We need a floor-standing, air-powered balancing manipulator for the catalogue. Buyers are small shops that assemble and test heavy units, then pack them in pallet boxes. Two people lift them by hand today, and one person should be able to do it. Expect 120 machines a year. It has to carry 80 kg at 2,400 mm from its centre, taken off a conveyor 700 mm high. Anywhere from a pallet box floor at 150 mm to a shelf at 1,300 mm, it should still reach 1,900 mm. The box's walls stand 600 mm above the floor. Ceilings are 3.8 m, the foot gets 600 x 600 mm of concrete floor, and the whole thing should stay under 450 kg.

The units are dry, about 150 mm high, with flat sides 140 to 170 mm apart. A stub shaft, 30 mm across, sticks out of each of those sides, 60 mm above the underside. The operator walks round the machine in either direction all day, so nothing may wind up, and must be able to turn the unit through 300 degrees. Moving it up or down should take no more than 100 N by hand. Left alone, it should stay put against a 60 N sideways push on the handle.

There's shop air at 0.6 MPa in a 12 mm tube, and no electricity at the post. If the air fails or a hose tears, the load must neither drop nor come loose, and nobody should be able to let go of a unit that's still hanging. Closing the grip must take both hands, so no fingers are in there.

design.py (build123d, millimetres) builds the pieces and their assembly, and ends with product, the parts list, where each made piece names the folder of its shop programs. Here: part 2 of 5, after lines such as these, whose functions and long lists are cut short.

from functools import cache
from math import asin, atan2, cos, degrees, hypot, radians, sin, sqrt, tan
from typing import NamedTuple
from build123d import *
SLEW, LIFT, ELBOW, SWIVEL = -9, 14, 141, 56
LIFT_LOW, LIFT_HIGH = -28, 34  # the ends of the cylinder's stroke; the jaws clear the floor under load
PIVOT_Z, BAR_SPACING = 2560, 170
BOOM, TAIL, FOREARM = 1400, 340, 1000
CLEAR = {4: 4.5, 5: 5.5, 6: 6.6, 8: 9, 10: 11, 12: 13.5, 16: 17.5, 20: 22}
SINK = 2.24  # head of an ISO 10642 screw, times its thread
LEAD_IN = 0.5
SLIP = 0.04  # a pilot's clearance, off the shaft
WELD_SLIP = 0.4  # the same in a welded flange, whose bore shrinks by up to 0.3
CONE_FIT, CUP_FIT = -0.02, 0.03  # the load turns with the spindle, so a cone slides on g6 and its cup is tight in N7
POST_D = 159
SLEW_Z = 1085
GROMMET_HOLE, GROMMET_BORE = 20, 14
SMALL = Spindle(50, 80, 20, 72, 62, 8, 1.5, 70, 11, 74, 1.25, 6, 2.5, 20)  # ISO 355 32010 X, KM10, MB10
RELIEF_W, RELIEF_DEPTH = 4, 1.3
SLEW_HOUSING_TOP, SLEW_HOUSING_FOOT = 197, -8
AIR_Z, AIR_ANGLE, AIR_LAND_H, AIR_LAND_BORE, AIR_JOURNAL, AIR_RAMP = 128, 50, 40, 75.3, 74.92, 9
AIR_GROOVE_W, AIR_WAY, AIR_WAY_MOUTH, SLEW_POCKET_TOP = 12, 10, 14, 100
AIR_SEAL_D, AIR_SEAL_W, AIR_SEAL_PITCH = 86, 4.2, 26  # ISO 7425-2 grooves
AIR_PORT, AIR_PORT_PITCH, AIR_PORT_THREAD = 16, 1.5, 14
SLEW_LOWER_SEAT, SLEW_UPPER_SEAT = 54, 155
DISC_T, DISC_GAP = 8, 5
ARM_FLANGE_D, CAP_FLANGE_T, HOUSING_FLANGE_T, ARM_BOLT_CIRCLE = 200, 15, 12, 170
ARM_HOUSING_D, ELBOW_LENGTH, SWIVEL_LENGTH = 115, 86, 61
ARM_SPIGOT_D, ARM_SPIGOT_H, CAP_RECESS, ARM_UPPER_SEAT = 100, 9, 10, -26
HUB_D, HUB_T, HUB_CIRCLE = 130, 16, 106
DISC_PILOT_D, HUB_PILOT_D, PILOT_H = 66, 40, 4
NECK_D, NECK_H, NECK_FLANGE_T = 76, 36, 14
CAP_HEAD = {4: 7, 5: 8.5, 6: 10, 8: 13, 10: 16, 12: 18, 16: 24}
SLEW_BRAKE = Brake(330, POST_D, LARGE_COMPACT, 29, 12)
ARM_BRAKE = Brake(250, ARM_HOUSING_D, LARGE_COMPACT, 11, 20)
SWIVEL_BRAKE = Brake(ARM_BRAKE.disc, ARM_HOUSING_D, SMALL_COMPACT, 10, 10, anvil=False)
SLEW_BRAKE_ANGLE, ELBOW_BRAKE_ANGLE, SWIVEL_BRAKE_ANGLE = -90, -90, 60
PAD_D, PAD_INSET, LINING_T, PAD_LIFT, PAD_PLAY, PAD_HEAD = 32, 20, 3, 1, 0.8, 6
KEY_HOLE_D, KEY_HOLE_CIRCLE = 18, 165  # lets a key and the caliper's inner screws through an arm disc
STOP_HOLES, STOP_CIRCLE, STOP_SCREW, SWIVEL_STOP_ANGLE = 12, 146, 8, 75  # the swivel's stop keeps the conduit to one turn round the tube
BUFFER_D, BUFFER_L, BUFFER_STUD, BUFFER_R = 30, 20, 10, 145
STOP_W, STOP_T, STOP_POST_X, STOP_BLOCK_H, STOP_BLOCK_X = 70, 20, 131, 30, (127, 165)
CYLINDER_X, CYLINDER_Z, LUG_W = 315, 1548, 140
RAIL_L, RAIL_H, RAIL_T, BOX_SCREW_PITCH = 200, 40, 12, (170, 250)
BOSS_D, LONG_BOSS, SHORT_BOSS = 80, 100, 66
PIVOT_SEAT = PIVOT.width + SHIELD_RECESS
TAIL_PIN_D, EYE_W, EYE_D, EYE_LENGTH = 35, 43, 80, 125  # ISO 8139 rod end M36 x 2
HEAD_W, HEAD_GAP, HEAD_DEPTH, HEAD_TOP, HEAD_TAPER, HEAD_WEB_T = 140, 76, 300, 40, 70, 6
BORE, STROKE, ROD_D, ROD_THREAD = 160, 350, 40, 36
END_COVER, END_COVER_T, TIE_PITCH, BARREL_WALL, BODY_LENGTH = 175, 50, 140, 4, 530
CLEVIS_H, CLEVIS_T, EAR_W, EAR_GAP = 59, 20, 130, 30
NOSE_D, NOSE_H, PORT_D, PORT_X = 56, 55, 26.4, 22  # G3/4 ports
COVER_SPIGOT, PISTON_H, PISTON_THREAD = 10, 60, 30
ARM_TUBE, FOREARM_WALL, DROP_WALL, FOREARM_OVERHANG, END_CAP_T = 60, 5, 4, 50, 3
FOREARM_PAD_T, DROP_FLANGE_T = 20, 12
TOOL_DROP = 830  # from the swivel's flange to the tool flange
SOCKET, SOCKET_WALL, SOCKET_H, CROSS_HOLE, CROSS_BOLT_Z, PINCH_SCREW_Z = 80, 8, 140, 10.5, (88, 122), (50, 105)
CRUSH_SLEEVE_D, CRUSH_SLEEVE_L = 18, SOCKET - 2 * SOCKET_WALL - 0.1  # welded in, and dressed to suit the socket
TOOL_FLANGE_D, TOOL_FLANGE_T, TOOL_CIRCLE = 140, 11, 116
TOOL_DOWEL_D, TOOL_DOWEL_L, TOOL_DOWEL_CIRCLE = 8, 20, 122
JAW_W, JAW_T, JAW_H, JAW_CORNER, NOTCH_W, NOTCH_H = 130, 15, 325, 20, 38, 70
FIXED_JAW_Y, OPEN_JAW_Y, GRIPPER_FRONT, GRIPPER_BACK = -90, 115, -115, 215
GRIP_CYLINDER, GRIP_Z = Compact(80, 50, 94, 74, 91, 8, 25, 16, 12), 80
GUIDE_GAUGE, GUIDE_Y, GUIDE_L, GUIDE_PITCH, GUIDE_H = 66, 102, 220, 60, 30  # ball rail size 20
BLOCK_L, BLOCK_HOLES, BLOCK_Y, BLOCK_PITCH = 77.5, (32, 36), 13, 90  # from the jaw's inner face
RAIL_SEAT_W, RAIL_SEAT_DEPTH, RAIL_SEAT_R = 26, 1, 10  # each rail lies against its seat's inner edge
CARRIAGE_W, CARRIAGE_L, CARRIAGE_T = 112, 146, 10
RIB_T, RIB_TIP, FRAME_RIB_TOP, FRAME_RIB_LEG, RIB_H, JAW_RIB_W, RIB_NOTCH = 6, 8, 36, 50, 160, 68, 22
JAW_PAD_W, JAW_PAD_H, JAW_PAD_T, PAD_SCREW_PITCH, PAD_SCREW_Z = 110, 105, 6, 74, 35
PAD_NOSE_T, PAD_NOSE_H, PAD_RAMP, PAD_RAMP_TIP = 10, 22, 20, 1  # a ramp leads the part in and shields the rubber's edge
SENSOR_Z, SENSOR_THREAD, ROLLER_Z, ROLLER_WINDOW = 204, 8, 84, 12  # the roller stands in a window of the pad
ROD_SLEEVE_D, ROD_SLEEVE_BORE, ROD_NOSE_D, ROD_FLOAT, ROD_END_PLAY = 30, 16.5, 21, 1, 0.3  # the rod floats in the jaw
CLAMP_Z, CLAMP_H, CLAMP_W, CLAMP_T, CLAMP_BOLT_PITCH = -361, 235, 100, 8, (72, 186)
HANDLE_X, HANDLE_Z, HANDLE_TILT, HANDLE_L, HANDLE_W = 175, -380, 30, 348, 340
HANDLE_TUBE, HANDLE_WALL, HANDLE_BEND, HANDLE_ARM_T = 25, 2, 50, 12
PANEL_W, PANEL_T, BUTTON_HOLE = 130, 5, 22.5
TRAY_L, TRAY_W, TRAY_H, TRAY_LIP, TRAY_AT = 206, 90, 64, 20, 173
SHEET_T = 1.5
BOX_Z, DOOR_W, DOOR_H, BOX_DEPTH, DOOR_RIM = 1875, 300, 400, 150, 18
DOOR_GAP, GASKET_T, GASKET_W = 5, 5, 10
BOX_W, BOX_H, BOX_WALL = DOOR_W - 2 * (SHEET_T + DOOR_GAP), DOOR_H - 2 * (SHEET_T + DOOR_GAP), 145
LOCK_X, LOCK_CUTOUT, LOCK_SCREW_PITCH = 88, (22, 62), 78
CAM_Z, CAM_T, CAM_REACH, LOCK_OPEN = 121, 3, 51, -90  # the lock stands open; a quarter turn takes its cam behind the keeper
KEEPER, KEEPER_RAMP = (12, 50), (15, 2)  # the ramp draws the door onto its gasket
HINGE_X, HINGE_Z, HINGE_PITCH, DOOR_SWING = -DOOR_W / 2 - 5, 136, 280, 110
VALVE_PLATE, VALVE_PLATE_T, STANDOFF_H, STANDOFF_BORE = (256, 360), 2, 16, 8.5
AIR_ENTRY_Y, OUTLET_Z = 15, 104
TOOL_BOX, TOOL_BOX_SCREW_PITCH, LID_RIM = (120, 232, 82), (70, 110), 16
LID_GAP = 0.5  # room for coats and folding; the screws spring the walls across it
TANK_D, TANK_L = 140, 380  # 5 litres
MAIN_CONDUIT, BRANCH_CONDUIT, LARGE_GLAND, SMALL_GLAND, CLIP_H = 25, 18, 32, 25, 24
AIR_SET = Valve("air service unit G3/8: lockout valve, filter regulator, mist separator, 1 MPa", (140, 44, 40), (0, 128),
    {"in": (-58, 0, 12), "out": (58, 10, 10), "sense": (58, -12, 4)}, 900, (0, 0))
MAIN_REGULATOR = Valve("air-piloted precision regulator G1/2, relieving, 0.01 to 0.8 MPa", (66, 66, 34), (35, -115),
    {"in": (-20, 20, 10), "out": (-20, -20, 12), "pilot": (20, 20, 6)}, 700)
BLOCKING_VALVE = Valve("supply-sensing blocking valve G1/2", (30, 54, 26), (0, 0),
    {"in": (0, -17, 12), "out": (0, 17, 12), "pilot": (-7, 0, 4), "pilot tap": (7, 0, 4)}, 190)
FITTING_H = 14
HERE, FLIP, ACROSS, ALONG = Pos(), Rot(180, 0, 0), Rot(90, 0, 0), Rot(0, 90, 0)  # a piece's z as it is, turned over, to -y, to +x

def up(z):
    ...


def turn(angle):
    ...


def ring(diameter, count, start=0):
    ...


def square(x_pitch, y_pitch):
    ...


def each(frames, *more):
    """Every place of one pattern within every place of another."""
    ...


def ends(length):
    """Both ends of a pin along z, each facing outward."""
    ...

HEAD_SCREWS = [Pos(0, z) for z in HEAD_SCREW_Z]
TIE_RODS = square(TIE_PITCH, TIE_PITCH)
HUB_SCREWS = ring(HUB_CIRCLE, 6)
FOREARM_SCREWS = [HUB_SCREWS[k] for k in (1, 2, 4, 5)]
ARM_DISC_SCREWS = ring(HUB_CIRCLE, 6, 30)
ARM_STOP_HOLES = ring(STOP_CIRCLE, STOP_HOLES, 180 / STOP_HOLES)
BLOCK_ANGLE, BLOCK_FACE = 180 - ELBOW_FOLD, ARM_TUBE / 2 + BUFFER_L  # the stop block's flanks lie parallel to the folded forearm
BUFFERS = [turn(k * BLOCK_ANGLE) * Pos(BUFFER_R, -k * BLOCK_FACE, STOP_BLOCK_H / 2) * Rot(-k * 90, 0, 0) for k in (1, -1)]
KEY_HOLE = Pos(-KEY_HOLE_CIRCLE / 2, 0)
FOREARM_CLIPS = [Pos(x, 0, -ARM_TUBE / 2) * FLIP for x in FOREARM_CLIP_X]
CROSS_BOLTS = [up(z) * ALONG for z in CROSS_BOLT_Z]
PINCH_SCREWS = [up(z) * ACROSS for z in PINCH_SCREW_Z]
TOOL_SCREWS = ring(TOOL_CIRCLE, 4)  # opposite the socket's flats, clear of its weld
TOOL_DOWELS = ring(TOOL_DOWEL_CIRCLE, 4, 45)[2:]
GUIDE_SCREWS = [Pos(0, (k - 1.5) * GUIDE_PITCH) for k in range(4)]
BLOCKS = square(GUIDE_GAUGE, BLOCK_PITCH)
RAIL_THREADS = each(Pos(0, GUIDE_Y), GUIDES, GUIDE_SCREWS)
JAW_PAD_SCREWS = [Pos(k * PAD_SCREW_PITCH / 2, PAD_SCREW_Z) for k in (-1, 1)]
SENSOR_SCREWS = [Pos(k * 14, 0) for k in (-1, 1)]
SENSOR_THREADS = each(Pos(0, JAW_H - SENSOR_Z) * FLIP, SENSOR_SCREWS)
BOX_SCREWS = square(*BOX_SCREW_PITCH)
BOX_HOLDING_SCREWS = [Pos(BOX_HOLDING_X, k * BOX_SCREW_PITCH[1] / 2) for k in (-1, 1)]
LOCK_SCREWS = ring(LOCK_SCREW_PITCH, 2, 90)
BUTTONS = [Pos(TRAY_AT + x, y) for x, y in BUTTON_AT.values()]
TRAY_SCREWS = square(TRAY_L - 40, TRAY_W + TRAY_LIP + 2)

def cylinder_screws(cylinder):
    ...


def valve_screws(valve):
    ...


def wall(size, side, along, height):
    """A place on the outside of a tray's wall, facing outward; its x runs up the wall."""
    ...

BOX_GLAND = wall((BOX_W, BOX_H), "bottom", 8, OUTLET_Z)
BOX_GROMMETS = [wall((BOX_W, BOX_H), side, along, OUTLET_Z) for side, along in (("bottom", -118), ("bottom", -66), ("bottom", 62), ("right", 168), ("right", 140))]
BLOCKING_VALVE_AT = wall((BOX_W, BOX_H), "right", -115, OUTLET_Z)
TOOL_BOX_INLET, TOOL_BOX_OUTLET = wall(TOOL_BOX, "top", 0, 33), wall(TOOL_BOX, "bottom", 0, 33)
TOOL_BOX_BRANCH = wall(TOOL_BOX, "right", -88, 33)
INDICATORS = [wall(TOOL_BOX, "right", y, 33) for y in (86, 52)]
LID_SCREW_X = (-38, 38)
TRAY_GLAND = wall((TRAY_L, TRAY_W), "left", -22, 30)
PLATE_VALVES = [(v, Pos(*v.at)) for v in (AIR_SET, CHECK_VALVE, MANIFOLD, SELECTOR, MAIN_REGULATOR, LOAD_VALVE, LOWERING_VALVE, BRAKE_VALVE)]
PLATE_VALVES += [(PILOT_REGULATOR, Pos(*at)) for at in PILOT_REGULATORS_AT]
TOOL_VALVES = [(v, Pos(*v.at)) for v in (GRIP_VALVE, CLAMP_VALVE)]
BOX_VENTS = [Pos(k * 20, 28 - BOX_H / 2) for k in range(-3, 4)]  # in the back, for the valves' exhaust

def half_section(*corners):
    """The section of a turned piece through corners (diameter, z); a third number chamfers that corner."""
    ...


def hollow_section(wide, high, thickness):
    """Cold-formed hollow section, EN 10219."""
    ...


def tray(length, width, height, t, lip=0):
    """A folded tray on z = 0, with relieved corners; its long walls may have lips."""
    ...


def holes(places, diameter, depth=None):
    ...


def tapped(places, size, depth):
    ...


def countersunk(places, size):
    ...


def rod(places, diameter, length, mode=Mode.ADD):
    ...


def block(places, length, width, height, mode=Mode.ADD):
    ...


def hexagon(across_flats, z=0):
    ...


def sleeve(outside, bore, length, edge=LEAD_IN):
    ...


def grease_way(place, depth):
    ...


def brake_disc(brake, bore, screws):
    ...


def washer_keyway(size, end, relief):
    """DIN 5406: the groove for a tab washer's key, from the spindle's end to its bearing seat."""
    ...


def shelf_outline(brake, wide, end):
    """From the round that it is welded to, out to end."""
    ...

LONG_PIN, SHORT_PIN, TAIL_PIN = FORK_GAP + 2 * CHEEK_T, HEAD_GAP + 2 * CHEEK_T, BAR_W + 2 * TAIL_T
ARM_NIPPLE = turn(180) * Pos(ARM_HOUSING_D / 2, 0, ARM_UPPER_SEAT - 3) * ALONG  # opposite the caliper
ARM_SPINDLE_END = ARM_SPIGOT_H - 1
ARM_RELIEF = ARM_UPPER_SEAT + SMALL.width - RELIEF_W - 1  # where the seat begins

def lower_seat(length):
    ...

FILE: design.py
def arm_housing(length):
    seat, spigot = SMALL.seat - CUP_FIT, ARM_SPIGOT_D - WELD_SLIP
    with BuildPart() as housing:
        revolve(half_section(
            (seat, -length, 1), (ARM_HOUSING_D, -length, 1), (ARM_HOUSING_D, -HOUSING_FLANGE_T), (spigot, -HOUSING_FLANGE_T),
            (spigot, ARM_SPIGOT_H, 1), (seat, ARM_SPIGOT_H, 1), (seat, ARM_UPPER_SEAT), (SMALL.shoulder, ARM_UPPER_SEAT),
            (SMALL.shoulder, lower_seat(length)), (seat, lower_seat(length))), Axis.Z)
        grease_way(ARM_NIPPLE, 24)
    return housing.part


def make_elbow_housing():
    return arm_housing(ELBOW_LENGTH)


def make_swivel_housing():
    return arm_housing(SWIVEL_LENGTH)


def hub_top(length):
    return -length - DISC_GAP - DISC_T


def arm_spindle(length, face, *between):
    """The spindle down to its disc's hub, the corners between, and a pilot under the face that the next link is screwed to."""
    end, relief, cone = ARM_SPINDLE_END, ARM_RELIEF, lower_seat(length) - SMALL.width
    hub, root, seat = hub_top(length), SMALL.d - 2 * RELIEF_DEPTH, SMALL.d + CONE_FIT
    disc, pilot = DISC_PILOT_D - 2 * SLIP, HUB_PILOT_D - WELD_SLIP
    with BuildPart() as spindle:
        revolve(half_section(
            (SMALL.bore, end), (SMALL.d, end, 1), (SMALL.d, relief + RELIEF_W), (root, relief + RELIEF_W), (root, relief), (seat, relief),
            (seat, cone), (SMALL.land, cone, 1), (SMALL.land, hub + DISC_T), (disc, hub + DISC_T, LEAD_IN), (disc, hub), (HUB_D, hub, 1),
            *between, (HUB_D, face, 1), (pilot, face), (pilot, face - PILOT_H, LEAD_IN), (SMALL.bore, face - PILOT_H)), Axis.Z)
        washer_keyway(SMALL, end, relief)
    return spindle.part


ELBOW_FACE = hub_top(ELBOW_LENGTH) - HUB_T
SWIVEL_FACE = hub_top(SWIVEL_LENGTH) - HUB_T - NECK_H - NECK_FLANGE_T


def make_elbow_spindle():
    with BuildPart() as spindle:
        add(arm_spindle(ELBOW_LENGTH, ELBOW_FACE))
        holes(ARM_DISC_SCREWS, 8)
        holes(HUB_SCREWS, 10)
    return spindle.part


def make_swivel_spindle():
    neck, flange = hub_top(SWIVEL_LENGTH) - HUB_T, SWIVEL_FACE + NECK_FLANGE_T
    with BuildPart() as spindle:
        add(arm_spindle(SWIVEL_LENGTH, SWIVEL_FACE, (HUB_D, neck), (NECK_D, neck), (NECK_D, flange), (HUB_D, flange)))
        holes(each(up(hub_top(SWIVEL_LENGTH)), ARM_DISC_SCREWS), CLEAR[8], HUB_T)
        holes(each(up(SWIVEL_FACE) * FLIP, HUB_SCREWS), 10, NECK_FLANGE_T)
    return spindle.part


def make_arm_disc():
    with BuildPart() as disc:
        add(brake_disc(ARM_BRAKE, DISC_PILOT_D, ARM_DISC_SCREWS))
        holes(ARM_STOP_HOLES, STOP_SCREW)
        holes(KEY_HOLE, KEY_HOLE_D)
    return disc.part


FOREARM_Z = ELBOW_FACE - FOREARM_PAD_T - ARM_TUBE / 2
STOP_POST_Z = (FOREARM_Z + STOP_BLOCK_H / 2, hub_top(ELBOW_LENGTH) + DISC_T + ARM_BRAKE.rise)


def make_stop_shelf():
    """Reaches over the disc's rim; its origin lies over the linings' track."""
    with BuildPart() as shelf:
        extrude(shelf_outline(ARM_BRAKE, STOP_W, STOP_POST_X + STOP_T + 6 - ARM_BRAKE.pad_r), STOP_T)
    return shelf.part


def make_stop_post():
    with BuildPart() as plate:
        block(HERE, STOP_POST_Z[1] - STOP_POST_Z[0], STOP_W, STOP_T)
    return plate.part


def make_stop_block():
    """A wedge about the elbow's axis; each flank carries a buffer."""
    flank = [(x, (x - BLOCK_FACE / sin(radians(BLOCK_ANGLE))) * tan(radians(BLOCK_ANGLE))) for x in STOP_BLOCK_X]
    with BuildPart() as wedge:
        with BuildSketch() as outline:
            Polygon(*[(x, -y) for x, y in flank], *flank[::-1], align=None)
            fillet(outline.vertices(), 4)
        extrude(amount=STOP_BLOCK_H)
        tapped(BUFFERS, 8, BUFFER_STUD + 2)
    return wedge.part


def make_buffer():
    with BuildPart() as buffer:
        revolve(half_section((0, BUFFER_L), (BUFFER_D, BUFFER_L, 2), (BUFFER_D, 0), (8, 0), *shank(8, BUFFER_STUD)), Axis.Z)
    return buffer.part


def hub_flange(thickness, screws):
    with BuildPart() as flange:
        revolve(half_section((HUB_PILOT_D, 0, LEAD_IN), (HUB_D, 0, 1), (HUB_D, thickness, 1), (HUB_PILOT_D, thickness, LEAD_IN)), Axis.Z)
        holes(screws, CLEAR[10])
    return flange.part


def make_forearm_pad():
    return hub_flange(FOREARM_PAD_T, FOREARM_SCREWS)


def make_forearm():
    with BuildPart() as tube:
        extrude(Plane.YZ.offset(-FOREARM_OVERHANG) * hollow_section(ARM_TUBE, ARM_TUBE, FOREARM_WALL), FOREARM + 2 * FOREARM_OVERHANG)
        holes(FOREARM_CLIPS, 5, FOREARM_WALL)
    return tube.part


def make_end_cap():
    with BuildPart() as cap:
        with BuildSketch():
            RectangleRounded(ARM_TUBE - 4, ARM_TUBE - 4, 2 * FOREARM_WALL - 2)
        extrude(amount=END_CAP_T)
    return cap.part


# ================================================================ Drop tube and gripper
def make_drop_flange():
    return hub_flange(DROP_FLANGE_T, HUB_SCREWS)


def make_drop_tube():
    """z = 0 is the tool flange."""
    with BuildPart() as tube:
        extrude(Plane.XY.offset(3) * hollow_section(ARM_TUBE, ARM_TUBE, DROP_WALL), TOOL_DROP - DROP_FLANGE_T - 3)
        holes(CROSS_BOLTS, CRUSH_SLEEVE_D)
    return tube.part


def make_crush_sleeve():
    return sleeve(CRUSH_SLEEVE_D - 0.1, CROSS_HOLE, CRUSH_SLEEVE_L)


def make_socket():
    with BuildPart() as socket:
        extrude(hollow_section(SOCKET, SOCKET, SOCKET_WALL), SOCKET_H)
        holes(CROSS_BOLTS, CROSS_HOLE)
        holes(PINCH_SCREWS, 8)
    return socket.part


def make_tool_flange():
    with BuildPart() as flange:
        with BuildSketch():
            Circle(TOOL_FLANGE_D / 2)
            Circle(12, mode=Mode.SUBTRACT)
        extrude(amount=TOOL_FLANGE_T)
        holes(TOOL_SCREWS, CLEAR[10])
        holes(TOOL_DOWELS, TOOL_DOWEL_D)
    return flange.part


GUIDE_RAIL = (20, 17.5)
RAIL_SEAT_X, RAIL_SEAT_START = (GUIDE_GAUGE - GUIDE_RAIL[0]) / 2, GUIDE_Y - GUIDE_L / 2 - RAIL_SEAT_R
CARRIAGE_Z = GUIDE_H - RAIL_SEAT_DEPTH + CARRIAGE_T  # of its underside, below the gripper's top


def make_gripper_top():
    with BuildPart() as plate:
        with BuildSketch(), Locations((0, (GRIPPER_FRONT + GRIPPER_BACK) / 2)):
            RectangleRounded(TOOL_FLANGE_D, GRIPPER_BACK - GRIPPER_FRONT, 6)
        extrude(amount=JAW_T)
        with BuildSketch(), Locations(*[(k * (RAIL_SEAT_X + RAIL_SEAT_W / 2), RAIL_SEAT_START) for k in (-1, 1)]):
            RectangleRounded(RAIL_SEAT_W, 2 * GUIDE_L, RAIL_SEAT_R, align=(Align.CENTER, Align.MIN))
        extrude(amount=RAIL_SEAT_DEPTH, mode=Mode.SUBTRACT)
        holes(TOOL_SCREWS, 10)
        holes(TOOL_DOWELS, TOOL_DOWEL_D)
        holes(RAIL_THREADS, 5)
    return plate.part


def forked(width, height, corner):
    """The outline of a jaw or its pad, tip at y = 0, with the notch that takes the part's shaft."""
    with BuildSketch() as outline:
        Rectangle(width, height, align=(Align.CENTER, Align.MIN))
        chamfer(outline.vertices().group_by(Axis.Y)[0], corner)
        SlotOverall(2 * NOTCH_H, NOTCH_W, rotation=90, mode=Mode.SUBTRACT)
    return outline.sketch


GRIP_AXIS = Pos(0, JAW_H - GRIP_Z)


def make_fixed_jaw():
    with BuildPart() as jaw:
        extrude(forked(JAW_W, JAW_H, JAW_CORNER), JAW_T)
        countersunk(each(up(JAW_T), JAW_PAD_SCREWS), 5)
        countersunk(each(up(JAW_T) * GRIP_AXIS, cylinder_screws(GRIP_CYLINDER)), GRIP_CYLINDER.screw)
        tapped(SENSOR_THREADS, 4, SENSOR_THREAD)
    return jaw.part


def make_sliding_jaw():
    with BuildPart() as jaw:
        extrude(forked(JAW_W, JAW_H - CARRIAGE_Z, JAW_CORNER), JAW_T)
        countersunk(each(up(JAW_T), JAW_PAD_SCREWS), 5)
        holes(GRIP_AXIS, ROD_NOSE_D + 2 * ROD_FLOAT)
    return jaw.part


def make_frame_rib():
    """In the corner between the gripper's top (along x) and the fixed jaw (along y); its notches pass the cylinder's fitting and a tool screw."""
    end = GRIPPER_BACK - FIXED_JAW_Y - 10
    with BuildPart() as rib:
        with BuildSketch() as outline:
            Polygon(
                (0, RIB_TIP), (RIB_TIP, 0), (end, 0), (end, RIB_TIP), (end - 90, FRAME_RIB_TOP), (FRAME_RIB_LEG, FRAME_RIB_TOP),
                (FRAME_RIB_LEG, GRIP_Z + RIB_NOTCH), (RIB_TIP, RIB_H), (0, RIB_H), align=None)
            fillet(outline.vertices().sort_by_distance((FRAME_RIB_LEG, FRAME_RIB_TOP, 0))[0], 20)
            with Locations((0, GRIP_Z)):
                SlotOverall(2 * RIB_NOTCH, RIB_NOTCH, mode=Mode.SUBTRACT)
            with Locations((-FIXED_JAW_Y, 0)):
                Circle(RIB_NOTCH / 2, mode=Mode.SUBTRACT)
        extrude(amount=RIB_T)
    return rib.part


def make_jaw_rib():
    """Behind the sliding jaw (along y), under the carriage (along x)."""
    with BuildPart() as rib:
        with BuildSketch():
            Polygon((0, RIB_TIP), (RIB_TIP, 0), (JAW_RIB_W, 0), (JAW_RIB_W, RIB_TIP), (RIB_TIP, RIB_H), (0, RIB_H), align=None)
        extrude(amount=RIB_T)
    return rib.part


def make_carriage():
    with BuildPart() as plate:
        with BuildSketch():
            RectangleRounded(CARRIAGE_W, CARRIAGE_L, 5)
        extrude(amount=CARRIAGE_T)
        holes(each(BLOCKS, square(*BLOCK_HOLES)), CLEAR[5])
    return plate.part


ROD_SLEEVE = OPEN_JAW_Y - FIXED_JAW_Y - GRIP_CYLINDER.length - GRIP_CYLINDER.proud - GRIP_CYLINDER.stroke


def make_rod_sleeve():
    """The screw clamps it to the rod; its nose lies free in the jaw, so the rod pulls and pushes but takes no side load."""
    shoulder, end = ROD_SLEEVE - ROD_END_PLAY, ROD_SLEEVE + JAW_T
    with BuildPart() as piece:
        revolve(half_section(
            (ROD_SLEEVE_BORE, 0), (ROD_SLEEVE_D, 0, LEAD_IN), (ROD_SLEEVE_D, shoulder, LEAD_IN), (ROD_NOSE_D, shoulder),
            (ROD_NOSE_D, end, LEAD_IN), (ROD_SLEEVE_BORE, end)), Axis.Z)
    return piece.part


def pad_outline():
    with BuildSketch() as outline:
        add(forked(JAW_PAD_W, JAW_PAD_H, 12))
        with Locations((0, JAW_PAD_H)):
            SlotOverall(2 * (JAW_PAD_H - ROLLER_Z) + ROLLER_WINDOW, ROLLER_WINDOW, rotation=90, mode=Mode.SUBTRACT)
    return outline.sketch


def make_pad_plate():
    with BuildPart() as plate:
        extrude(pad_outline(), PAD_NOSE_T)
        block(Pos(0, PAD_NOSE_H + JAW_PAD_H / 2, JAW_PAD_T), JAW_W, JAW_PAD_H, PAD_NOSE_T, Mode.SUBTRACT)
        with BuildSketch(Plane.YZ):
            Polygon((0, PAD_RAMP_TIP), (PAD_RAMP, PAD_NOSE_T), (0, PAD_NOSE_T), align=None)
        extrude(amount=JAW_W, both=True, mode=Mode.SUBTRACT)
        holes(JAW_PAD_SCREWS, 5)
    return plate.part


def make_jaw_pad():
    with BuildPart() as pad:
        extrude(pad_outline(), JAW_PAD_T)
        split(bisect_by=Plane.XZ.offset(-PAD_NOSE_H), keep=Keep.BOTTOM)
    return pad.part


# ================================================================ Handle
def make_clamp_plate():
    with BuildPart() as plate:
        with BuildSketch():
            RectangleRounded(CLAMP_W, CLAMP_H, 8)
        extrude(amount=CLAMP_T)
        holes(square(*CLAMP_BOLT_PITCH), CLEAR[8])
        holes(square(*TOOL_BOX_SCREW_PITCH), 8)
    return plate.part


def on_handle(down, out):
    """A point of the tilted handle's side view: down along it, and out of its plane."""
    point = Vector(out, -down).rotate(Axis.Z, HANDLE_TILT)
    return HANDLE_X + point.X, HANDLE_Z + point.Y


def make_handle_arm():
    root, face = ARM_TUBE / 2 + CLAMP_T, HANDLE_TUBE / 2
    with BuildPart() as arm:
        with BuildSketch() as outline:
            Polygon((root, CLAMP_Z + 20), (90, HANDLE_Z - 42), on_handle(45, -22), on_handle(36, face), on_handle(-8, face), (108, HANDLE_Z + 2),
                (root, CLAMP_Z + 95), align=None)
            fillet(outline.vertices().filter_by_position(Axis.X, 80, 120), 20)
        extrude(amount=HANDLE_ARM_T)
    return arm.part


def make_handle():
    """Half of the loop, from the arm to the butt weld in its foot; x runs down the handle."""
    top, foot, side = HANDLE_TUBE / 2, HANDLE_L - HANDLE_TUBE / 2, (HANDLE_W - HANDLE_TUBE) / 2
    with BuildPart() as loop:
        with BuildLine():
            FilletPolyline((top, HANDLE_ARM_T / 2), (top, side), (foot, side), (foot, 0), radius=HANDLE_BEND)
        with BuildSketch(Plane((top, HANDLE_ARM_T / 2, 0), z_dir=(0, 1, 0))):
            Circle(HANDLE_TUBE / 2)
            Circle(HANDLE_TUBE / 2 - HANDLE_WALL, mode=Mode.SUBTRACT)
        sweep()
    return loop.part


def make_handle_panel():
    with BuildPart() as panel:
        with BuildSketch(), Locations((HANDLE_L / 2, 0)):
            RectangleRounded(HANDLE_L - 16, PANEL_W, 10)
        extrude(amount=PANEL_T)
        holes(BUTTONS, BUTTON_HOLE)
        holes(each(Pos(TRAY_AT, 0), TRAY_SCREWS), 4)
    return panel.part


def make_handle_tray():
    with BuildPart() as cover:
        add(tray(TRAY_L, TRAY_W, TRAY_H, SHEET_T, TRAY_LIP))
        holes(TRAY_SCREWS, CLEAR[4])
        holes(TRAY_GLAND, SMALL_GLAND + 0.5, SHEET_T)
    return cover.part


# ================================================================ Boxes
LID_SIZE = tuple(side + 2 * (SHEET_T + LID_GAP) for side in TOOL_BOX[:2])
LID_SCREW_DROP = 11


def make_tool_box():
    with BuildPart() as box:
        add(tray(*TOOL_BOX, SHEET_T))
        holes(square(*TOOL_BOX_SCREW_PITCH), CLEAR[8])
        for valve, place in TOOL_VALVES:
            holes(each(place, valve_screws(valve)), CLEAR[5])
        holes(TOOL_BOX_INLET, LARGE_GLAND + 0.5, SHEET_T)
        holes([TOOL_BOX_OUTLET, TOOL_BOX_BRANCH], SMALL_GLAND + 0.5, SHEET_T)
        holes(INDICATORS, BUTTON_HOLE, SHEET_T)
        holes([wall(TOOL_BOX, side, x, TOOL_BOX[2] + 2 * SHEET_T - LID_SCREW_DROP) for side in ("top", "bottom") for x in LID_SCREW_X], 3.2, SHEET_T)
    return box.part


LID_SCREWS = [wall(LID_SIZE, side, x, LID_SCREW_DROP) for side in ("top", "bottom") for x in LID_SCREW_X]


def make_tool_box_lid():
    with BuildPart() as lid:
        add(tray(*LID_SIZE, LID_RIM, SHEET_T))
        holes(LID_SCREWS, CLEAR[4], SHEET_T)
    return lid.part


def make_control_box():
    with BuildPart() as box:
        add(tray(BOX_W, BOX_H, BOX_WALL, SHEET_T))
        holes(BOX_SCREWS, CLEAR[8])
        holes(Pos(0, AIR_ENTRY_Y), GROMMET_HOLE)
        holes(BOX_GLAND, LARGE_GLAND + 0.5, SHEET_T)
        holes(BOX_GROMMETS, GROMMET_HOLE, SHEET_T)
        holes(BOX_VENTS, 10)
        holes(BOX_HOLDING_SCREWS, CLEAR[8])
        holes(each(BLOCKING_VALVE_AT, valve_screws(BLOCKING_VALVE)), CLEAR[5], SHEET_T)
    return box.part


def make_door():
    """Drawn face down."""
    with BuildPart() as door:
        add(tray(DOOR_W, DOOR_H, DOOR_RIM, SHEET_T))
        with BuildSketch(), Locations((LOCK_X, 0)):
            RectangleRounded(*LOCK_CUTOUT, 2)
        extrude(amount=SHEET_T, mode=Mode.SUBTRACT)
        holes(each(Pos(LOCK_X, 0), LOCK_SCREWS), CLEAR[4])
    return door.part


def make_door_gasket():
    """The box's rim squeezes it by 30 per cent"""
    wide, high = DOOR_W - 4 * SHEET_T, DOOR_H - 4 * SHEET_T
    with BuildPart() as gasket:
        with BuildSketch():
            Rectangle(wide, high)
            RectangleRounded(wide - 2 * GASKET_W, high - 2 * GASKET_W, 4, mode=Mode.SUBTRACT)
        extrude(amount=GASKET_T)
    return gasket.part


def make_lock_cam():
    with BuildPart() as cam:
        with BuildSketch():
            with Locations(((CAM_REACH - 10) / 2, 0)):
                SlotOverall(CAM_REACH + 10, 20)
            Rectangle(8.3, 8.3, mode=Mode.SUBTRACT)
        extrude(amount=CAM_T)
    return cam.part


def make_keeper():
    """Drawn with the face that the cam rides on upward."""
    end, (length, rise) = KEEPER[1] / 2, KEEPER_RAMP
    with BuildPart() as keeper:
        block(HERE, *KEEPER, CAM_T)
        with BuildSketch(Plane.YZ):
            Polygon((end, CAM_T - rise), (end, CAM_T), (end - length, CAM_T), align=None)
        extrude(amount=KEEPER[0], both=True, mode=Mode.SUBTRACT)
    return keeper.part


def make_valve_plate():
    with BuildPart() as plate:
        with BuildSketch():
            RectangleRounded(*VALVE_PLATE, 8)
        extrude(amount=VALVE_PLATE_T)
        holes(BOX_SCREWS, CLEAR[8])
        holes(Pos(0, AIR_ENTRY_Y), GROMMET_HOLE)
        for valve, place in PLATE_VALVES:
            holes(each(place, valve_screws(valve)), CLEAR[5])
    return plate.part


def make_standoff():
    return sleeve(16, STANDOFF_BORE, STANDOFF_H)


# ================================================================ Fasteners
def shank(size, length):
    return (size, -length, 0.6), (0, -length)


def socket_screw(size, key, top, *section):
    with BuildPart() as screw:
        revolve(half_section(*section), Axis.Z)
        extrude(hexagon(key, top), -0.4 * size, mode=Mode.SUBTRACT)
    return screw.part


@cache
def make_cap_screw(size, length):
    head = CAP_HEAD[size]
    return socket_screw(size, 0.8 * size, size, (0, size), (head, size, 0.1 * size), (head, 0), (size, 0), *shank(size, length))


@cache
def make_countersunk_screw(size, length):
    head = SINK * size
    return socket_screw(size, 0.6 * size, 0, (0, 0), (head, 0), (size, (size - head) / 2), *shank(size, length))


@cache
def make_button_screw(size, length):
    head, top = {4: 7.6, 5: 9.5, 6: 10.5, 10: 17.5}[size], 0.55 * size
    return socket_screw(size, 0.6 * size, top, (0, top), (0.5 * head, top), (0.85 * head, 0.55 * top), (head, 0.15 * top), (head, 0), (size, 0), *shank(size, length))


def make_set_screw(size, length):
    return socket_screw(size, size / 2, 0, (0, 0), (size, 0), *shank(size, length))


def make_tapping_screw():
    return socket_screw(4.2, 2.5, 3.4, (0, 3.4), (8, 3.4, 1.4), (8, 0), (4.2, 0), (4.2, -6.1), (0.8, -9.5), (0, -9.5))


NUT = {8: (13, 6.8), 10: (16, 8.4), 12: (18, 10.8), 16: (24, 14.8), 20: (30, 18)}


def crowned_hexagon(across_flats, height):
    extrude(hexagon(across_flats), height)
    revolve(half_section((0, 0), (1.2 * across_flats, 0, 0.1 * across_flats), (1.2 * across_flats, height, 0.1 * across_flats), (0, height)), Axis.Z, mode=Mode.INTERSECT)


@cache
def make_nut(size, across_flats=None, height=None):
    with BuildPart() as nut:
        crowned_hexagon(across_flats or NUT[size][0], height or NUT[size][1])
        holes(HERE, size)
    return nut.part


def make_jack():
    with BuildPart() as bolt:
        crowned_hexagon(24, 10)
        revolve(half_section((0, 0), (16, 0), *shank(16, 50)), Axis.Z)
    return bolt.part


def make_anchor():
    """A bonded anchor, without the 170 that stand in the concrete"""
    with BuildPart() as stud:
        revolve(half_section((0, 0), (20, 0, 0.6), *shank(20, 50)), Axis.Z)
    return stud.part


def make_washer(bore, outside, thickness):
    with BuildPart() as washer:
        rod(HERE, outside, thickness)
        holes(HERE, bore)
    return washer.part


def make_dowel(d, length):
    with BuildPart() as dowel:
        revolve(half_section((0, 0), (d, 0, 1), (d, length, 1), (0, length)), Axis.Z)
    return dowel.part


# ================================================================ Bearings and seals
def raceway(size):
    """A cup's width, and its raceway's diameter at its back and at its mouth."""
    section = size.seat - size.d
    return 0.78 * size.width, size.seat - 0.38 * section, size.seat - 0.13 * section


@cache
def make_cup(size):
    width, back, mouth = raceway(size)
    with BuildPart() as cup:
        revolve(half_section((back, 0), (size.seat, 0, 1), (size.seat, width, LEAD_IN), (mouth, width)), Axis.Z)
    return cup.part


@cache
def make_cone(size):
    """The inner ring, and the ring that its rollers sweep; the cup's back lies at z = 0"""
    width, back, mouth = raceway(size)
    slope, roller, rib = (mouth - back) / width, 0.38 * (size.seat - size.d), size.d + 0.56 * (size.seat - size.d)
    low, high, outside = 0.06 * size.width, 0.74 * size.width, back - 0.08
    with BuildPart() as cone:
        revolve(half_section(
            (size.d, 0, LEAD_IN), (back - roller, 0), (back - roller, low), (outside + slope * low, low), (outside + slope * high, high),
            (rib, high), (rib, size.width), (size.d, size.width, 1)), Axis.Z)
    return cone.part


@cache
def make_lip_seal(size):
    """DIN 3760; its closed face lies at z = 0."""
    d, outside, wide = size.land, size.seat, size.seal
    with BuildPart() as seal:
        revolve(half_section(
            (d + 2, 0), (outside, 0, LEAD_IN), (outside, wide, LEAD_IN), (outside - 4, wide), (outside - 4, 2), (d + 6, 2),
            (d + 5, wide - 1), (d + 2, wide - 1), (d, wide - 2), (d, wide - 2.6), (d + 2, wide - 4)), Axis.Z)
    return seal.part


@cache
def make_locknut(size):
    """DIN 981; it bears at z = 0."""
    face = size.nut_d - 0.5 * (size.nut_d - size.d)
    with BuildPart() as nut:
        revolve(half_section((size.d, 0), (face, 0), (size.nut_d, 3), (size.nut_d, size.nut_h, LEAD_IN), (size.d, size.nut_h)), Axis.Z)
        block(ring(size.nut_d, 4), 6, size.key, size.nut_h, Mode.SUBTRACT)
    return nut.part


@cache
def make_tab_washer(size):
    """DIN 5406, with one tab bent into the nut."""
    with BuildPart() as washer:
        with BuildSketch():
            Circle(size.nut_d / 2 - 3)
            with PolarLocations(size.washer_d / 2 - 4, 12):
                Rectangle(7.6, size.key - 1)
            Circle(size.d / 2 + 0.2, mode=Mode.SUBTRACT)
            with Locations((size.d / 2, 0)):
                Rectangle(2 * size.tab, size.key - 0.4)
        extrude(amount=size.washer_t)
        block(Pos(-size.nut_d / 2 + 1.5, 0), size.washer_t, size.key - 1, 7)
    return washer.part


def make_rotary_seal():
    """At its free size; groove and spindle squeeze it by 13 per cent."""
    inside, outside, low, high, edge = AIR_JOURNAL - 0.8, AIR_SEAL_D + 0.8, 0.3, AIR_SEAL_W - 0.3, 1.3
    with BuildPart() as seal:
        revolve(half_section((inside, low, edge), (outside, low, edge), (outside, high, edge), (inside, high, edge)), Axis.Z)
    return seal.part


def make_grease_nipple():
    with BuildPart() as nipple:
        revolve(half_section((0, -5), (6, -5), (6, 0), (4.5, 0), (4.5, 6), (6.5, 7.5), (4, 10), (0, 10)), Axis.Z)
        extrude(hexagon(7), 3)
    return nipple.part


# ================================================================ Balance cylinder, from the face on its clevis plate
BARREL_D = BORE + 2 * BARREL_WALL
PORT = Pos(-PORT_X, -END_COVER / 2, END_COVER_T / 2) * ACROSS
CUSHION_SCREW = Pos(PORT_X, -END_COVER / 2, END_COVER_T / 2) * ACROSS
TIE_THREAD = 24

def end_cover():
    """Its outer face lies at z = 0; the port opens into a pocket round the axis."""
    with BuildSketch() as outline:
        RectangleRounded(END_COVER, END_COVER, 12)
    extrude(outline.sketch, END_COVER_T)
    rod(up(END_COVER_T), BORE, COVER_SPIGOT)
    rod(up(12), 54, END_COVER_T, Mode.SUBTRACT)
    holes(TIE_RODS, 16)
    holes(PORT, PORT_D, 16)
    holes(PORT, 18, END_COVER / 2)
    holes(CUSHION_SCREW, 12, 4)


def make_cylinder_cap():
    with BuildPart() as cap:
        end_cover()
    return cap.part


def make_cylinder_head():
    with BuildPart() as head:
        end_cover()
        rod(FLIP, NOSE_D, NOSE_H)
        holes(HERE, ROD_D + 6)
    return head.part


def make_barrel():
    return make_washer(BORE, BARREL_D, BODY_LENGTH - 2 * END_COVER_T)


def make_tie_rod():
    """A plain rod, without its sleeve nuts."""
    with BuildPart() as tie:
        rod(HERE, 16, BODY_LENGTH - 2 * TIE_THREAD)
    return tie.part


def make_rod_bush():
    return make_washer(ROD_D + 0.08, ROD_D + 6, NOSE_H)


def make_rod_seal():
    with BuildPart() as seal:
        revolve(half_section((ROD_D + 2, 0), (ROD_D + 6, 0), (ROD_D + 6, 10), (ROD_D + 3, 10), (ROD_D + 1, 12), (ROD_D, 12), (ROD_D, 10), (ROD_D + 1, 6),
            (ROD_D, 2)), Axis.Z)
    return seal.part


SEAL_GROOVES, SEAL_W, GUIDE_RING_W, GROOVE_D = (5, 45), 10, 16, 146


def make_piston():
    with BuildPart() as piston:
        rod(HERE, BORE - 2, PISTON_H)
        for z in SEAL_GROOVES:
            revolve(half_section((GROOVE_D, z), (BORE, z), (BORE, z + SEAL_W), (GROOVE_D, z + SEAL_W)), Axis.Z, mode=Mode.SUBTRACT)
        low, high = (PISTON_H - GUIDE_RING_W) / 2, (PISTON_H + GUIDE_RING_W) / 2
        revolve(half_section((BORE - 6, low), (BORE, low), (BORE, high), (BORE - 6, high)), Axis.Z, mode=Mode.SUBTRACT)
        holes(HERE, PISTON_THREAD)
    return piston.part


def make_piston_seal():
    with BuildPart() as seal:
        revolve(half_section((GROOVE_D, 0), (BORE - 2, 0), (BORE, SEAL_W - 1), (BORE - 3, SEAL_W), (BORE - 7, 4), (GROOVE_D + 3, SEAL_W), (GROOVE_D, SEAL_W)), Axis.Z)
    return seal.part


def make_guide_ring():
    return make_washer(BORE - 6, BORE - 0.1, GUIDE_RING_W)


def pin_distance(lift):
    return hypot(TAIL * cos(radians(lift)) - CYLINDER_X, PIVOT_Z - TAIL * sin(radians(lift)) - CYLINDER_Z)


PISTON_HOME = CLEVIS_H + CLEVIS_T + END_COVER_T + COVER_SPIGOT
PISTON_TO_PIN = pin_distance(LIFT_HIGH) - PISTON_HOME
ROD_NUT_H, ROD_THREAD_L = 14, 66
ROD_SHOULDER = PISTON_TO_PIN - EYE_LENGTH - ROD_NUT_H - 4


def make_piston_rod():
    with BuildPart() as piston_rod:
        revolve(half_section(
            (0, 0), (PISTON_THREAD, 0), (PISTON_THREAD, PISTON_H), (ROD_D, PISTON_H), (ROD_D, ROD_SHOULDER, 1), (ROD_THREAD, ROD_SHOULDER),
            (ROD_THREAD, ROD_SHOULDER + ROD_THREAD_L, 1.5), (0, ROD_SHOULDER + ROD_THREAD_L)), Axis.Z)
    return piston_rod.part


EYE_BALL = 57


def make_rod_end():
    """The origin is the eye; its shank points to -y."""
    with BuildPart() as eye:
        with Locations(HERE):
            Cylinder(EYE_D / 2, 28)
        rod(Pos(0, -EYE_LENGTH) * Rot(-90, 0, 0), 46, EYE_LENGTH - EYE_D / 2 - 2)
        extrude(Plane.XZ.offset(EYE_LENGTH) * hexagon(50), -18)
        block(Pos(0, -EYE_D / 2, -14), 44, 20, 28)
        Sphere(EYE_BALL / 2, mode=Mode.SUBTRACT)
        holes(Pos(0, -EYE_LENGTH) * ACROSS, ROD_THREAD, 56)
    return eye.part


def make_rod_end_ball():
    with BuildPart() as ball:
        Sphere(EYE_BALL / 2 - 0.04)
        Box(EYE_BALL, EYE_BALL, EYE_W, mode=Mode.INTERSECT)
        holes(HERE, TAIL_PIN_D)
    return ball.part


def fitting(place, tube):
    """A push-in fitting for a tube."""
    rod(place, tube + 6, FITTING_H)
    holes(place * up(FITTING_H), tube + 0.2, 10)


HOLDING_OUT = Pos(18, 6, 26) * ALONG
HOLDING_PILOT, HOLDING_TAP = (Pos(18, -11, z) * ALONG for z in (17, 35))


def make_holding_valve():
    with BuildPart() as valve:
        rod(FLIP, PORT_D, 13)
        extrude(hexagon(32), 8)
        block(up(8), 36, 36, 36)
        fitting(HOLDING_OUT, 12)
        fitting(HOLDING_PILOT, 4)
        fitting(HOLDING_TAP, 4)
        holes(up(-13) * FLIP, 12, 39)
        holes(HOLDING_OUT * up(FITTING_H), 10, 34)
    return valve.part


def make_silencer():
    """On its elbow."""
    riser = Pos(0, 0, 22) * Rot(-90, 0, 0)
    with BuildPart() as silencer:
        rod(FLIP, PORT_D, 13)
        extrude(hexagon(32), 8)
        rod(up(8), 28, 29)
        rod(riser, 24, 30)
        rod(riser * up(30), 32, 60)
        holes(up(-13) * FLIP, 16, 40)
        rod(riser, 16, 84, Mode.SUBTRACT)
        holes([riser * up(z) * side for z in (45, 60, 75) for side in (ACROSS, ALONG)], 6, 17)
    return silencer.part


# ================================================================ Short-stroke cylinders; the rod leaves z = 0 downward
END_WALL = 6
JAW_PORT, JAW_PORT_DEPTH = 13.2, 6  # G1/4


def compact_ports(cylinder):
    """The rod side's port, and the far side's."""
    heights = (END_WALL + 3, cylinder.length - END_WALL - 3)
    return [Pos(0, cylinder.side / 2, z) * Rot(-90, 0, 0) for z in heights]


def compact_piston(cylinder):
    """Where the piston's room starts, and the piston's height."""
    start = END_WALL + 4
    return start, cylinder.length - END_WALL - start - cylinder.stroke


@cache
def make_compact_body(cylinder, checked=False):
    """With checked, the rod side's port is left open for a check valve."""
    start, _ = compact_piston(cylinder)
    with BuildPart() as body:
        with BuildSketch() as outline:
            Rectangle(cylinder.side, cylinder.side)
            chamfer(outline.vertices(), 3)
        extrude(amount=cylinder.length)
        rod(up(start), cylinder.bore, cylinder.length - END_WALL - start, Mode.SUBTRACT)
        holes(FLIP, cylinder.rod + 0.08, start)
        holes(cylinder_screws(cylinder), cylinder.screw)
        if checked:
            holes(compact_ports(cylinder)[0], JAW_PORT, JAW_PORT_DEPTH)
            holes(compact_ports(cylinder)[0], 4, 10)
        for port in compact_ports(cylinder)[checked:]:
            fitting(port, 6)
            holes(port * up(FITTING_H), 4, FITTING_H + 10)
    return body.part


@cache
def make_compact_rod(cylinder):
    """Drawn with its end at z = 0."""
    start, height = compact_piston(cylinder)
    reach = cylinder.proud + start + cylinder.stroke
    with BuildPart() as piston:
        rod(HERE, cylinder.rod, reach)
        rod(up(reach), cylinder.bore - 0.1, height)
        holes(FLIP, cylinder.rod_thread, 1.7 * cylinder.rod_thread)
    return piston.part


JAW_CHECK_IN, JAW_CHECK_PILOT = up(30), up(20) * ALONG * up(9)


def make_jaw_check_valve():
    with BuildPart() as valve:
        rod(FLIP, JAW_PORT, JAW_PORT_DEPTH - 1)
        extrude(hexagon(17), 5)
        rod(up(5), 20, 25)
        fitting(JAW_CHECK_IN, 6)
        fitting(JAW_CHECK_PILOT, 4)
        holes(JAW_CHECK_IN * up(FITTING_H), 4, 30 + FITTING_H + JAW_PORT_DEPTH)
    return valve.part


STROKE_SENSOR = (16, 40, 12)
STROKE_SENSOR_PORTS = [Pos(STROKE_SENSOR[0] / 2, y, STROKE_SENSOR[2] / 2) * ALONG for y in (2, 14)]


def make_stroke_sensor():
    """The piston's magnet opens it when the jaws have shut on nothing."""
    with BuildPart() as valve:
        block(HERE, *STROKE_SENSOR)
        for place in STROKE_SENSOR_PORTS:
            fitting(place, 4)
    return valve.part


def make_guide_rail():
    with BuildPart() as rail:
        block(HERE, GUIDE_RAIL[0], GUIDE_L, GUIDE_RAIL[1])
        block(each(up(9), ring(GUIDE_RAIL[0], 2)), 4, GUIDE_L, 4, Mode.SUBTRACT)
        with Locations(*each(up(GUIDE_RAIL[1]), GUIDE_SCREWS)):
            CounterBoreHole(3, 4.75, 8.5)
    return rail.part


def make_guide_block():
    with BuildPart() as carriage:
        block(up(4.6), 44, BLOCK_L, GUIDE_H - 4.6)
        block(HERE, GUIDE_RAIL[0] + 0.1, BLOCK_L, GUIDE_RAIL[1] + 0.05, Mode.SUBTRACT)
        block(each(up(9.05), ring(GUIDE_RAIL[0] + 0.1, 2)), 4, BLOCK_L, 3.9)
        holes(each(up(GUIDE_H), square(*BLOCK_HOLES)), 5, 8)
    return carriage.part


# ================================================================ Valves and fittings
def valve_port(valve, name):
    x, y, _ = valve.ports[name]
    return Pos(x, y, valve.size[2])


def valve_body(valve):
    wide, high, deep = valve.size
    with BuildSketch() as outline:
        RectangleRounded(wide, high, 3)
    extrude(outline.sketch, deep)
    for name, (_, _, tube) in valve.ports.items():
        fitting(valve_port(valve, name), tube)
    holes(each(FLIP, valve_screws(valve)), 5, 10)
    if valve.dial:
        dial = Pos(*valve.dial, deep)
        rod(dial, high - 8, 14)
        holes(dial * up(14), high - 12, 2)
        rod(Pos(0, high / 2, deep / 2) * Rot(-90, 0, 0), high - 10, 24)


def make_valve(valve):
    with BuildPart() as body:
        valve_body(valve)
    return body.part


def make_air_set():
    _, high, deep = AIR_SET.size
    with BuildPart() as unit:
        valve_body(AIR_SET)
        bowls = [Pos(x, -high / 2, deep / 2) * ACROSS for x in (0, 42)]
        rod(bowls, 36, 52)
        rod(each(bowls, up(52)), 10, 8)
        rod(Pos(-42, high / 2, deep / 2) * Rot(-90, 0, 0), 26, 14)
    return unit.part


def make_main_regulator():
    with BuildPart() as regulator:
        valve_body(MAIN_REGULATOR)
        rod(Pos(12, -12, MAIN_REGULATOR.size[2]), 34, 22)
    return regulator.part


SENSOR, ROLLER_D, ROLLER_PROUD = (40, 26, 11), 8, 4  # its body lies behind the pad's face, its roller before it
SENSOR_PORTS = [Pos(SENSOR[0] / 2, y, SENSOR[2] / 2) * ALONG for y in (-6, 6)]


def make_part_sensor():
    lever = JAW_H - SENSOR_Z - ROLLER_Z
    roller = Pos(0, -lever, 2 * JAW_PAD_T + ROLLER_PROUD - ROLLER_D / 2)
    with BuildPart() as valve:
        block(HERE, *SENSOR)
        block(Pos(0, -lever / 2, SENSOR[2] - 2), 8, lever, 2)
        rod(roller * ALONG * up(-3), ROLLER_D, 6)
        for port in SENSOR_PORTS:
            fitting(port, 4)
        countersunk(each(up(SENSOR[2]), SENSOR_SCREWS), 4)
    return valve.part


BUTTON_THREAD = 14


def button_head(*front):
    """ISO 22 mm head; the panel's face lies at z = 0."""
    with BuildPart() as head:
        revolve(half_section((0, -BUTTON_THREAD), (22, -BUTTON_THREAD), (22, 0), *front), Axis.Z)
    return head.part


def make_button():
    """Sunk in its shroud, where only a finger reaches it."""
    return button_head((30, 0), (30, 13, 1), (24, 13), (24, 5), (21, 5), (21, 7, 1), (0, 7))


def make_latching_button():
    return button_head((28, 0), (28, 7, 1), (21, 7), (21, 10, 1), (0, 10))


def make_stop_button():
    return button_head((28, 0), (28, 7, 1), (20, 7), (20, 13), (40, 13), (40, 21, 3), (0, 21))


INDICATOR_PORT = FLIP * up(BUTTON_THREAD)


def make_indicator():
    with BuildPart() as indicator:
        add(button_head((28, 0), (28, 5, 1), (20, 5), (14, 9), (0, 9)))
        fitting(INDICATOR_PORT, 4)
    return indicator.part


BUTTON_VALVE_H, BUTTON_PORTS = 30, dict(zip(("in", "on", "out"), ring(16, 3)))  # "on" passes the inlet's air on, or is plugged


def make_button_valve():
    """Screws on behind the panel."""
    with BuildPart() as valve:
        rod(HERE, 28, BUTTON_VALVE_H)
        holes(FLIP, 22, BUTTON_THREAD)
        for place in BUTTON_PORTS.values():
            fitting(up(BUTTON_VALVE_H) * place, 4)
    return valve.part


@cache
def make_gland(thread, conduit):
    with BuildPart() as gland:
        rod(FLIP, thread, 11)
        extrude(hexagon(thread + 4), 6)
        rod(up(6), conduit + 8, 18)
        holes(HERE, conduit + 0.6)
    return gland.part


def make_grommet():
    with BuildPart() as grommet:
        revolve(half_section((GROMMET_BORE, -8), (GROMMET_HOLE, -8, 1), (GROMMET_HOLE, 0), (GROMMET_HOLE + 6, 0), (GROMMET_HOLE + 6, 3, 1), (GROMMET_BORE, 3)), Axis.Z)
    return grommet.part


def make_conduit_clip():
    """The conduit runs along x."""
    with BuildPart() as clip:
        block(HERE, 20, MAIN_CONDUIT + 7, CLIP_H + 8)
        holes(up(CLIP_H) * ALONG, MAIN_CONDUIT + 0.6)
        with Locations(up(CLIP_H)):
            CounterBoreHole(CLEAR[5] / 2, 5.5, CLIP_H - 5)
    return clip.part


SUPPLY_HOSE = 12


PORT_STUD, PORT_HEXAGON = 10, 3
INLET_MOUTH = up(13) * ACROSS * up(10)


def port_stud():
    rod(FLIP, AIR_PORT, PORT_STUD)
    extrude(hexagon(19), PORT_HEXAGON)


def make_inlet_elbow():
    with BuildPart() as elbow:
        port_stud()
        block(up(PORT_HEXAGON), 20, 20, 20)
        fitting(INLET_MOUTH, SUPPLY_HOSE)
        holes(up(-PORT_STUD) * FLIP, AIR_WAY, 27)
        holes(INLET_MOUTH * up(FITTING_H), 9, FITTING_H + 10)
    return elbow.part


def make_spindle_fitting():
    with BuildPart() as straight:
        port_stud()
        fitting(up(PORT_HEXAGON), SUPPLY_HOSE)
        holes(HERE, AIR_WAY)
    return straight.part


def make_cable_tie():
    """Round the column or the slew housing, and the supply hose."""
    with BuildPart() as tie:
        with BuildSketch() as inside:
            hose, post_r = SUPPLY_HOSE / 2 + 0.5, POST_D / 2
            reach = post_r + hose
            way = Vector(1, 0).rotate(Axis.Z, 90 - degrees(asin((post_r - hose) / reach)))
            Circle(post_r)
            with Locations((reach, 0)):
                Circle(hose)
            a, b = way * post_r, way * hose + Vector(reach, 0)
            Polygon((a.X, -a.Y), (b.X, -b.Y), (b.X, b.Y), (a.X, a.Y), align=None)
        extrude(offset(inside.sketch, 1.5, mode=Mode.PRIVATE), 7)
        extrude(inside.sketch, 7, mode=Mode.SUBTRACT)
    return tie.part


def make_coupling():
    with BuildPart() as coupling:
        revolve(half_section((SUPPLY_HOSE + 0.2, 0), (22, 0, 1), (22, 30, 1), (12, 30), (12, 40), (10, 42), (12, 44), (11, 52), (8, 52), (8, 14),
            (SUPPLY_HOSE + 0.2, 14)), Axis.Z)
    return coupling.part


TANK_Z, TANK_FOOT_T = TANK_D / 2 + 10, 4  # behind the mast
TANK_PORTS = [Pos(x, -TANK_L / 2 + 4, TANK_Z) * ACROSS for x in (-26, 26)]


def make_reservoir():
    """Its feet lie on z = 0; the drain cock is between its two ports."""
    with BuildPart() as tank:
        with Locations(up(TANK_Z) * ACROSS):
            Cylinder(TANK_D / 2, TANK_L)
        fillet(tank.edges().filter_by(GeomType.CIRCLE), 36)
        feet = ring(BOX_SCREW_PITCH[1], 2, 90)
        block(feet, 30, RAIL_L, TANK_FOOT_T)
        block(feet, TANK_FOOT_T, 90, 30)
        with BuildPart(mode=Mode.SUBTRACT) as room:
            with Locations(up(TANK_Z) * ACROSS):
                Cylinder(TANK_D / 2 - 2, TANK_L - 4)
            fillet(room.edges().filter_by(GeomType.CIRCLE), 34)
        for port in TANK_PORTS:
            rod(port * up(3), 22, 8)
            fitting(port * up(11), 10)
            holes(port * up(11 + FITTING_H), 8, 26)
        rod(Pos(0, -TANK_L / 2 + 1, TANK_Z) * ACROSS, 14, 28)
        holes(each(up(TANK_FOOT_T), BOX_SCREWS), CLEAR[8], TANK_FOOT_T)
    return tank.part


def make_hinge_pin():
    """The box's half of a weld-on hinge along y; the box's wall lies to +x."""
    wall_x = -BOX_W / 2 - HINGE_X
    with BuildPart() as half:
        rod(ACROSS, 8, 30)
        rod(Rot(-90, 0, 0), 5, 22)
        with BuildSketch(Plane.XZ):
            Polygon((-3, -2), (3, -22), (wall_x, -22), (wall_x, -9), (3.5, -7), (1, 0), align=None)
        extrude(amount=30)
    return half.part


def make_hinge_socket():
    with BuildPart() as half:
        rod(Rot(-90, 0, 0), 8, 30)
        block(Rot(-90, 0, 0) * Pos((-DOOR_W / 2 - HINGE_X) / 2, 0), -DOOR_W / 2 - HINGE_X, 6, 30)
        holes(ACROSS, 5.1, 23)
    return half.part


LOCK_BODY = 20


def make_lock_housing():
    """The door's face lies at z = 0."""
    with BuildPart() as housing:
        with BuildSketch():
            RectangleRounded(30, 92, 6)
        extrude(amount=7)
        with BuildSketch():
            RectangleRounded(LOCK_CUTOUT[0] - 0.6, LOCK_CUTOUT[1] - 0.6, 2)
        extrude(amount=-LOCK_BODY)
        block(Pos(0, -22, 5), 16, 24, 2, Mode.SUBTRACT)
        holes(HERE, 14.1)
        holes(each(FLIP, LOCK_SCREWS), 4, 6)
    return housing.part


def make_lock_rotor():
    seat = CAM_Z + CAM_T - BOX_DEPTH
    with BuildPart() as rotor:
        revolve(half_section((0, seat), (17, seat), (17, -LOCK_BODY - 0.1), (14, -LOCK_BODY - 0.1), (14, 7), (20, 7), (20, 10, 1), (0, 10)), Axis.Z)
        block(up(10), 5, 18, 9)
        block(up(seat) * FLIP, 8, 8, CAM_T)
        holes(up(seat - CAM_T) * FLIP, 6, 12)
    return rotor.part


# ================================================================ Where things stand
MAST = turn(SLEW)
SLEW_UNIT, SLEW_ROTOR = up(SLEW_Z), MAST * up(SLEW_Z)
FORK = MAST * up(PIVOT_Z)
UPPER_BAR = FORK * Rot(0, LIFT, 0)
LOWER_BAR = up(-BAR_SPACING) * UPPER_BAR
HEAD = UPPER_BAR * Pos(-BOOM, 0) * Rot(0, -LIFT, 0)
CYLINDER_FOOT = MAST * Pos(CYLINDER_X, 0, CYLINDER_Z)
CYLINDER = CYLINDER_FOOT * Rot(0, degrees(asin((TAIL * cos(radians(LIFT)) - CYLINDER_X) / pin_distance(LIFT))), 0)
CYLINDER_CAP = CYLINDER * up(CLEVIS_H + CLEVIS_T)
CYLINDER_HEAD = CYLINDER_CAP * up(BODY_LENGTH) * Rot(0, 180, 0)
UPPER_PORT = CYLINDER_HEAD * PORT * turn(180)
ROD_EYE = CYLINDER * up(pin_distance(LIFT))
PISTON = ROD_EYE * up(-PISTON_TO_PIN)
LONG_PIVOTS = [FORK * ACROSS, FORK * up(-BAR_SPACING) * ACROSS]
SHORT_PIVOTS = [HEAD * ACROSS, HEAD * up(-BAR_SPACING) * ACROSS, CYLINDER_FOOT * ACROSS]
TAIL_PIVOT = UPPER_BAR * Pos(TAIL, 0) * ACROSS
PIVOT_BEARINGS = each(LONG_PIVOTS, ends(LONG_BOSS - 2 * PIVOT_SEAT)) + each(SHORT_PIVOTS, ends(SHORT_BOSS - 2 * PIVOT_SEAT))
HEAD_SPACERS = each(HEAD * ACROSS, HEAD_SCREWS)
PIN_CAPS = each(LONG_PIVOTS, ends(LONG_PIN)) + each(SHORT_PIVOTS, ends(SHORT_PIN)) + each(TAIL_PIVOT, ends(TAIL_PIN))

ELBOW_UNIT = HEAD * up(-HEAD_DEPTH - CAP_FLANGE_T)
ELBOW_ROTOR = ELBOW_UNIT * turn(180 + ELBOW)
FORE = ELBOW_ROTOR * up(FOREARM_Z)
SWIVEL_UNIT = FORE * Pos(FOREARM, 0, -ARM_TUBE / 2 - CAP_FLANGE_T)
SWIVEL_ROTOR = SWIVEL_UNIT * turn(SWIVEL)
ARM_FLANGES = [ELBOW_UNIT, SWIVEL_UNIT * turn(30)]
ARM_HOUSINGS = [ELBOW_UNIT * turn(ELBOW_BRAKE_ANGLE), SWIVEL_UNIT * turn(SWIVEL_BRAKE_ANGLE)]
ARM_ROTORS, ARM_LENGTHS = [ELBOW_ROTOR, SWIVEL_ROTOR], (ELBOW_LENGTH, SWIVEL_LENGTH)
ARM_DISCS = [rotor * up(hub_top(length)) for rotor, length in zip(ARM_ROTORS, ARM_LENGTHS)]
ARM_BEARINGS = [unit * seat for unit, length in zip(ARM_HOUSINGS, ARM_LENGTHS) for seat in (up(ARM_UPPER_SEAT), up(lower_seat(length)) * FLIP)]
SLEW_BEARING, FOOT_BEARING = SLEW_UNIT * up(SLEW_UPPER_SEAT), SLEW_UNIT * up(SLEW_LOWER_SEAT) * FLIP
SLEW_DISC, SLEW_CAP = SLEW_UNIT * up(SLEW_HOUSING_TOP), SLEW_UNIT * up(SLEW_HOUSING_FOOT) * FLIP
ELBOW_STOP = ELBOW_UNIT * up(FOREARM_Z - STOP_BLOCK_H / 2)
SWIVEL_STOP = ARM_DISCS[1] * turn(SWIVEL_STOP_ANGLE) * Pos(STOP_CIRCLE / 2, 0, DISC_T)

# The calipers, each on its disc's upper face
SLEW_CALIPER = SLEW_ROTOR * turn(SLEW_BRAKE_ANGLE) * Pos(SLEW_BRAKE.pad_r, 0, SLEW_HOUSING_TOP + DISC_T)
ARM_CALIPERS = [housing * Pos(ARM_BRAKE.pad_r, 0, -length - DISC_GAP) for housing, length in zip(ARM_HOUSINGS, ARM_LENGTHS)]
CALIPERS, BRAKES = [SLEW_CALIPER, *ARM_CALIPERS], (SLEW_BRAKE, ARM_BRAKE, SWIVEL_BRAKE)
SHELVES = [caliper * up(brake.rise) for caliper, brake in zip(CALIPERS, BRAKES)]
CALIPER_PLATES = [caliper * up(brake.shelf_top) for caliper, brake in zip(CALIPERS[:2], BRAKES)]
BRAKE_CYLINDERS = [caliper * up(brake.cylinder_z) for caliper, brake in zip(CALIPERS, BRAKES)]
BRAKE_CYLINDER_SCREWS = [p for plate, brake in zip([*CALIPER_PLATES, SHELVES[2]], BRAKES) for p in each(plate * FLIP, cylinder_screws(brake.cylinder))]
LOWER_PADS = each(CALIPERS[:2], up(-DISC_T - PAD_PLAY) * FLIP)
